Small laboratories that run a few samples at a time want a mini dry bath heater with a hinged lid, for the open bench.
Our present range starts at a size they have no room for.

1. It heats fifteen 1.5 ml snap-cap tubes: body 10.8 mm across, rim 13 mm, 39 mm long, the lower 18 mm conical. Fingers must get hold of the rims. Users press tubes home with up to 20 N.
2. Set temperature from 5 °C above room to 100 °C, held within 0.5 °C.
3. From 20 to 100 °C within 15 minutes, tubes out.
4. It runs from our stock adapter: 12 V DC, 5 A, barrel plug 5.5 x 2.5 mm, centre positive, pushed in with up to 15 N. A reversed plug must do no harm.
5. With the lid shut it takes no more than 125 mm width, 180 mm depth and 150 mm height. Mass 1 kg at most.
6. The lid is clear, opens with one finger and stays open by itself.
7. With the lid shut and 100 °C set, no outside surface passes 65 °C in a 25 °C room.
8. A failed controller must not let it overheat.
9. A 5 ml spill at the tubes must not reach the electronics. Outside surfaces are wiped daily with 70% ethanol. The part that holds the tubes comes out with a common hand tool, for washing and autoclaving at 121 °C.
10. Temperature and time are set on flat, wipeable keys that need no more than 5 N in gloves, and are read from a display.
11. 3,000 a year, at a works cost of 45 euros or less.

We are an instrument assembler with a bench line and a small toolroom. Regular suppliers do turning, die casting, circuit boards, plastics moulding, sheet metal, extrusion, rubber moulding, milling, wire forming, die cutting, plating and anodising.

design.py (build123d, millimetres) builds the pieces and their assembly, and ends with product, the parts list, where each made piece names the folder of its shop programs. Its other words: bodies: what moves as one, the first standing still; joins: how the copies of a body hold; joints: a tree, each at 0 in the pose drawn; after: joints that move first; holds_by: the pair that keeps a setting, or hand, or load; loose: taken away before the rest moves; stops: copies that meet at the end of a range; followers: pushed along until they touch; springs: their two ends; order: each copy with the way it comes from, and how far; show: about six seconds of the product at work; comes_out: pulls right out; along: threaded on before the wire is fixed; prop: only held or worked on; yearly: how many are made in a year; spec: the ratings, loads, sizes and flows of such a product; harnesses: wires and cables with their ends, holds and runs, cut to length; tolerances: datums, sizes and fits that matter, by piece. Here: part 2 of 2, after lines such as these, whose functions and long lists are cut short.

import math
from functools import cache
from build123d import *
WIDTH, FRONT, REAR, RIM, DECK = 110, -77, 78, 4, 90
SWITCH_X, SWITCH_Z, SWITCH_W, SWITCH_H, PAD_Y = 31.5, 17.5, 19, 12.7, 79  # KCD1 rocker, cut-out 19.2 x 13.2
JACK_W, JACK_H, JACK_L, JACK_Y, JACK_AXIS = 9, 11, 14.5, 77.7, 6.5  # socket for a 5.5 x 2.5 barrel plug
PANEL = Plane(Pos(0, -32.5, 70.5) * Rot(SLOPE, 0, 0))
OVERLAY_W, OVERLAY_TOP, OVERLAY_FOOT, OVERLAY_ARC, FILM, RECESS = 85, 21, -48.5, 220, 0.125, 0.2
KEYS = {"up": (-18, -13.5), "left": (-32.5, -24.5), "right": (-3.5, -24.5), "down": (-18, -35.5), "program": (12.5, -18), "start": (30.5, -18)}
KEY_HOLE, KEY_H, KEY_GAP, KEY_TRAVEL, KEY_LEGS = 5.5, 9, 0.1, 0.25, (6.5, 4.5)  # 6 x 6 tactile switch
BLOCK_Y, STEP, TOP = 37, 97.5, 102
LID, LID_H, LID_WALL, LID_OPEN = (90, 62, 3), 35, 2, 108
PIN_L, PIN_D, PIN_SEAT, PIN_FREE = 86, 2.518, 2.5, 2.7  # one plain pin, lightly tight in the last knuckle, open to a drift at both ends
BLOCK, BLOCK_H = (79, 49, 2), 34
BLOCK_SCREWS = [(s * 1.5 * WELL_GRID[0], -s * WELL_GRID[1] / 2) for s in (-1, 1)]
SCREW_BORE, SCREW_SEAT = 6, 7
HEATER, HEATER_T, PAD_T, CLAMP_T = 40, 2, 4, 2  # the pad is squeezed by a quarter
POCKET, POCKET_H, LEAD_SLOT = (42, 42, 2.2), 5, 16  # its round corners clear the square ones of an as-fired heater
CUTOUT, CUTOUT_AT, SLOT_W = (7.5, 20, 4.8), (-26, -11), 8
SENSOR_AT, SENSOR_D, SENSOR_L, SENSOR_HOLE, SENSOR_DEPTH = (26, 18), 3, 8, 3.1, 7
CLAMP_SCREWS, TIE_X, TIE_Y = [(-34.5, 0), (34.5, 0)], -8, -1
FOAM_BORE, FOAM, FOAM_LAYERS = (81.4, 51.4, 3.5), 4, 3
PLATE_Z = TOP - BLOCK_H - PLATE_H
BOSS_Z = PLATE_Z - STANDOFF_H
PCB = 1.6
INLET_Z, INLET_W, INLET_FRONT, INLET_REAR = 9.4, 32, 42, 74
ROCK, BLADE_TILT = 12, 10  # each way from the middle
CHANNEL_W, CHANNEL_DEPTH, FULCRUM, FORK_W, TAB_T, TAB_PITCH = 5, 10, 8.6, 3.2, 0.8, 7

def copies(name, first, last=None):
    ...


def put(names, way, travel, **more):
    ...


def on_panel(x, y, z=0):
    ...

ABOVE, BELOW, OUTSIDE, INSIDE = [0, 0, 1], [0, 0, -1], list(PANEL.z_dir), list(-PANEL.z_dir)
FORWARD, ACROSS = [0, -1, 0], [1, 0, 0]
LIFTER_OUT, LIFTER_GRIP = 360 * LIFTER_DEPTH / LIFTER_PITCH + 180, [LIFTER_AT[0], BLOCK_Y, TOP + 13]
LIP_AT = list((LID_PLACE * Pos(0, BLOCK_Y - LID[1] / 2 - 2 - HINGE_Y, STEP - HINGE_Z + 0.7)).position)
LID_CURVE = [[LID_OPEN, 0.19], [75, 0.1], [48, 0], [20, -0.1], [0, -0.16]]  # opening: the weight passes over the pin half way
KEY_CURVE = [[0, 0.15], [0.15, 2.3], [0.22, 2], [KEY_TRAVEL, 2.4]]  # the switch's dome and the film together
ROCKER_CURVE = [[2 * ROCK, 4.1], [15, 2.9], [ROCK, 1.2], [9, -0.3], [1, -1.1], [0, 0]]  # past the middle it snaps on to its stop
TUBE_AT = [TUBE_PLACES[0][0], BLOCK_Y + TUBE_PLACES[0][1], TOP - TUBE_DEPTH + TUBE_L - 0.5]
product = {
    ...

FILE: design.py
    "harnesses": [
        {"name": "Heater", "after": "Standoff screw-4",
         "ends": {"load": {"board": "Control board-1", "ref": "J2", "after": "Pillar-2"}, "sense": {"board": "Control board-1", "ref": "J3", "after": "Pillar-2"},
                  "heater": {"on": "Heater-1", "by": "lead", "at": [0, BLOCK_Y - HEATER / 2, PLATE_Z + POCKET_H - 1.3], "out": FORWARD, "row": ACROSS, "pitch": 6},
                  "cutout": {"on": "Thermal cut-out-1", "by": "lead", "at": [CUTOUT_AT[0], BLOCK_Y + CUTOUT_AT[1] - CUTOUT[1] / 2, PLATE_Z + POCKET_H / 2],
                             "out": FORWARD, "row": ACROSS, "pitch": 3},
                  "sensor": {"on": "Sensor-1", "by": "lead", "at": [SENSOR_AT[0], BLOCK_Y + SENSOR_AT[1], PLATE_Z + SENSOR_DEPTH - SENSOR_L],
                             "out": BELOW, "row": ACROSS, "pitch": 1.2}},
         "holds": {"tie": {"tie": "Carrier-1", "at": [TIE_X, TIE_Y, BOSS_Z + 3], "along": FORWARD}, "fork": {"at": [0, -20, 30], "along": [0, -0.5, -1]}},
         "runs": [["heater", 27, "tie"], ["cutout", 34, "tie"], ["sensor", 78, [10, 25, BOSS_Z + 4], "tie"],
                  {"via": ["tie", 33, "fork"], "cover": "sleeve"}, ["fork", 38, "load"], ["fork", 38, "sense"]],
         "wires": [["+12V", "load.4", "cutout.1", "AWG20 white silicone", 4], ["GUARDED", "cutout.2", "load.3", "AWG20 white silicone", 4],
                   ["GUARDED", "load.2", "heater.1", "AWG20 red silicone", 4], ["HEAT", "heater.2", "load.1", "AWG20 red silicone", 4],
                   ["NTC", "sense.1", "sensor.1", "AWG26 black PTFE", 0.01], ["GND", "sensor.2", "sense.2", "AWG26 black PTFE", 0.01]]},
        {"name": "Supply", "after": "Power switch-1",
         "ends": {"inlet": {"board": "Inlet board-1", "ref": "J2"}, "control": {"board": "Control board-1", "ref": "J1"},
                  "switch": {"on": "Power switch-1", "by": "spade 4.8", "at": [SWITCH_X + TAB_PITCH / 2, PAD_Y - 14, SWITCH_Z], "out": FORWARD, "row": ACROSS, "pitch": TAB_PITCH}},
         "holds": {"fork": {"at": [24, 10, 22], "along": FORWARD}},
         "runs": [["inlet", 85, [0, 35, 36], "fork", 70, "control"], ["switch", 50, "fork"]],
         "wires": [["+12V", "inlet.1", "switch.1", "AWG20 red", 4.1], ["+12V", "switch.2", "control.1", "AWG20 red", 4.1],
                   ["GND", "inlet.2", "control.2", "AWG20 black", 4.1]]},
    ],
    "order": [
        put("Housing-1", ABOVE, 0),
        put(copies("Insert", 6), BELOW, 60),
        {"group": "control", "steps": [
            {"put": ["Control board-1"]},
            put("LCD-1", OUTSIDE, 15),
            put("Display cushion-1", OUTSIDE, 15),
            *[put([f"Key switch-{i}", f"Key stem-{i}"], OUTSIDE, 15) for i in range(1, 7)]]},
        {"put": ["@control"], "path": [list(-PANEL.z_dir * 9), [0, 0, -90]]},
        put(copies("Board screw", 5), INSIDE, 15),
        put("Window-1", OUTSIDE, 20),
        put("Overlay-1", OUTSIDE, 20),
        *[put(c, BELOW, 85) for c in reversed(copies("Insulation", FOAM_LAYERS))],
        {"group": "heater", "steps": [
            {"put": ["Thermal plate-1"]},
            put(["Heater-1", "Thermal cut-out-1", "Sensor-1"], BELOW, 15),
            put("Heater pad-1", BELOW, 15),
            put("Heater clamp-1", BELOW, 15),
            put(copies("Clamp screw", 2), BELOW, 15),
            put("Bay gasket-1", ABOVE, 15),
            put(copies("Standoff", 4), BELOW, 15),
            put("Carrier-1", BELOW, 15),
            put(copies("Standoff screw", 4), BELOW, 25)]},
        put("@heater", BELOW, 85),
        put(copies("Short screw", 2) + copies("Pillar", 2), BELOW, 55),
        put(["Power switch-1", "Rocker-1", "Rocker spring-1", "Rocker plunger-1", "Contact blade-1"], BELOW, 25),
        {"group": "base", "steps": [
            {"put": ["Inlet board-1"]},
            put("DC socket-1", ABOVE, 15),
            put("Base-1", BELOW, 20),
            put(copies("Board screw", 6, 9), ABOVE, 15),
            put(copies("Foot", 4), BELOW, 10)]},
        put("@base", BELOW, 30),
        put(copies("Base screw", 4), BELOW, 15),
        put("Lid-1", ABOVE, 20),
        put("Hinge pin-1", [-1, 0, 0], PIN_L + 5),
        put("Block-1", ABOVE, 40),
        put(copies("Block screw", 2) + ["Lifter-1"], ABOVE, 40),
        put(copies("Tube", 3), ABOVE, 40),
    ],
    "show": [
        {"move": {"tube 1": 35}, "seconds": 0.6}, {"move": {"tube 1": 0}, "seconds": 0.6},
        {"move": {"lid": LID_OPEN}, "seconds": 1.4},
        {"move": {"start key": KEY_TRAVEL}, "seconds": 0.3}, {"move": {"start key": 0}, "seconds": 0.3},
        {"light": True, "seconds": 1.4},
        {"move": {"lid": 0}, "seconds": 1.4},
    ],
    "spec": {
        "size": [WIDTH, None, None], "grams": 800, "volts": 12, "watts": 48, "hot": {"Heater-1": 115, "Block-1": 100},  # the outside 12 V 5 A adapter is left out
        "mates": [["Block-1", "tube 1.5 hole"]], "wetted": ["Tube-1"], "meets": ["water", "ethanol"], "range_c": [25, 100],
        "acts": [
            {"act": "plug in", "mate": "barrel plug 5.5 x 2.5", "grip": "DC socket-1", "at": [0, JACK_Y, INLET_Z + PCB + JACK_AXIS], "hold": "Housing-1",
             "by": ["socket's spring contact"], "curve": [[0, 0], [3, 10], [5, 6], [9.5, 6]], "source": "usual for such sockets"},
            {"act": "switch on", "joint": "power", "from": 2 * ROCK, "to": 0, "grip": "Rocker-1", "at": [SWITCH_X - 6, PAD_Y + 2.3, SWITCH_Z], "hold": "Housing-1",
             "by": ["Rocker spring-1", ["Rocker plunger-1", "Contact blade-1"]], "curve": ROCKER_CURVE, "source": "worked"},
            {"act": "open lid", "joint": "lid", "from": LID_OPEN, "to": 0, "grip": "Lid-1", "at": LIP_AT, "hold": "Housing-1",
             "by": [["Housing-1", "Hinge pin-1"]], "curve": LID_CURVE, "source": "worked"},
            {"act": "tube into hole", "joint": "tube 1", "from": 35, "to": 0, "grip": "Tube-1", "at": TUBE_AT, "hold": "Housing-1",
             "by": [], "curve": [[35, -0.01], [0, -0.01]], "source": "worked"},
            {"act": "shut lid", "joint": "lid", "from": 0, "to": LID_OPEN, "grip": "Lid-1", "at": LIP_AT, "hold": "Housing-1",
             "by": [["Housing-1", "Hinge pin-1"]], "curve": [[a, -f] for a, f in reversed(LID_CURVE)], "source": "worked"},
            *[{"act": "key press", "joint": f"{key} key", "from": 0, "to": KEY_TRAVEL, "grip": "Overlay-1", "at": on_panel(*KEYS[key], FILM - RECESS),
               "hold": "Housing-1", "by": ["dome of the bought switch", "overlay film"], "curve": KEY_CURVE, "source": "worked; context, 2 to 4 N"}
              for key in ("up", "start")],
            {"act": "tube from hole", "joint": "tube 1", "from": 0, "to": 35, "grip": "Tube-1", "at": TUBE_AT, "hold": "Housing-1",
             "by": [], "curve": [[0, 0.01], [35, 0.01]], "source": "worked"},
            {"act": "screw in lifter", "joint": "lifter", "from": 3600, "to": 0, "grip": "Lifter-1", "at": LIFTER_GRIP, "hold": "Housing-1",
             "by": ["thread friction, and the shank's seat on the thread's mouth"], "curve": [[3600, 0.5], [20, 1], [0, 10]], "source": "estimated, finger-tight"},
            {"act": "undo block screw", "joint": "block screw 1", "from": 0, "to": 3600, "grip": "Block screw-1",
             "at": [BLOCK_SCREWS[0][0], BLOCK_Y + BLOCK_SCREWS[0][1], TOP - BLOCK_H + SCREW_SEAT + 3], "hold": "Housing-1",
             "by": [["Block screw-1", "Block-1"], "thread preload, by a 2.5 mm hex key"], "curve": [[0, 400], [20, 10], [3600, 5]], "source": "context, 0.4 to 0.6 N m"},
            {"act": "lift block", "joint": "block", "from": 0, "to": 40, "grip": "Lifter-1", "at": LIFTER_GRIP, "hold": "Housing-1",
             "by": [], "curve": [[0, 2.4], [40, 2.4]], "source": "worked"},
        ],
    },
}
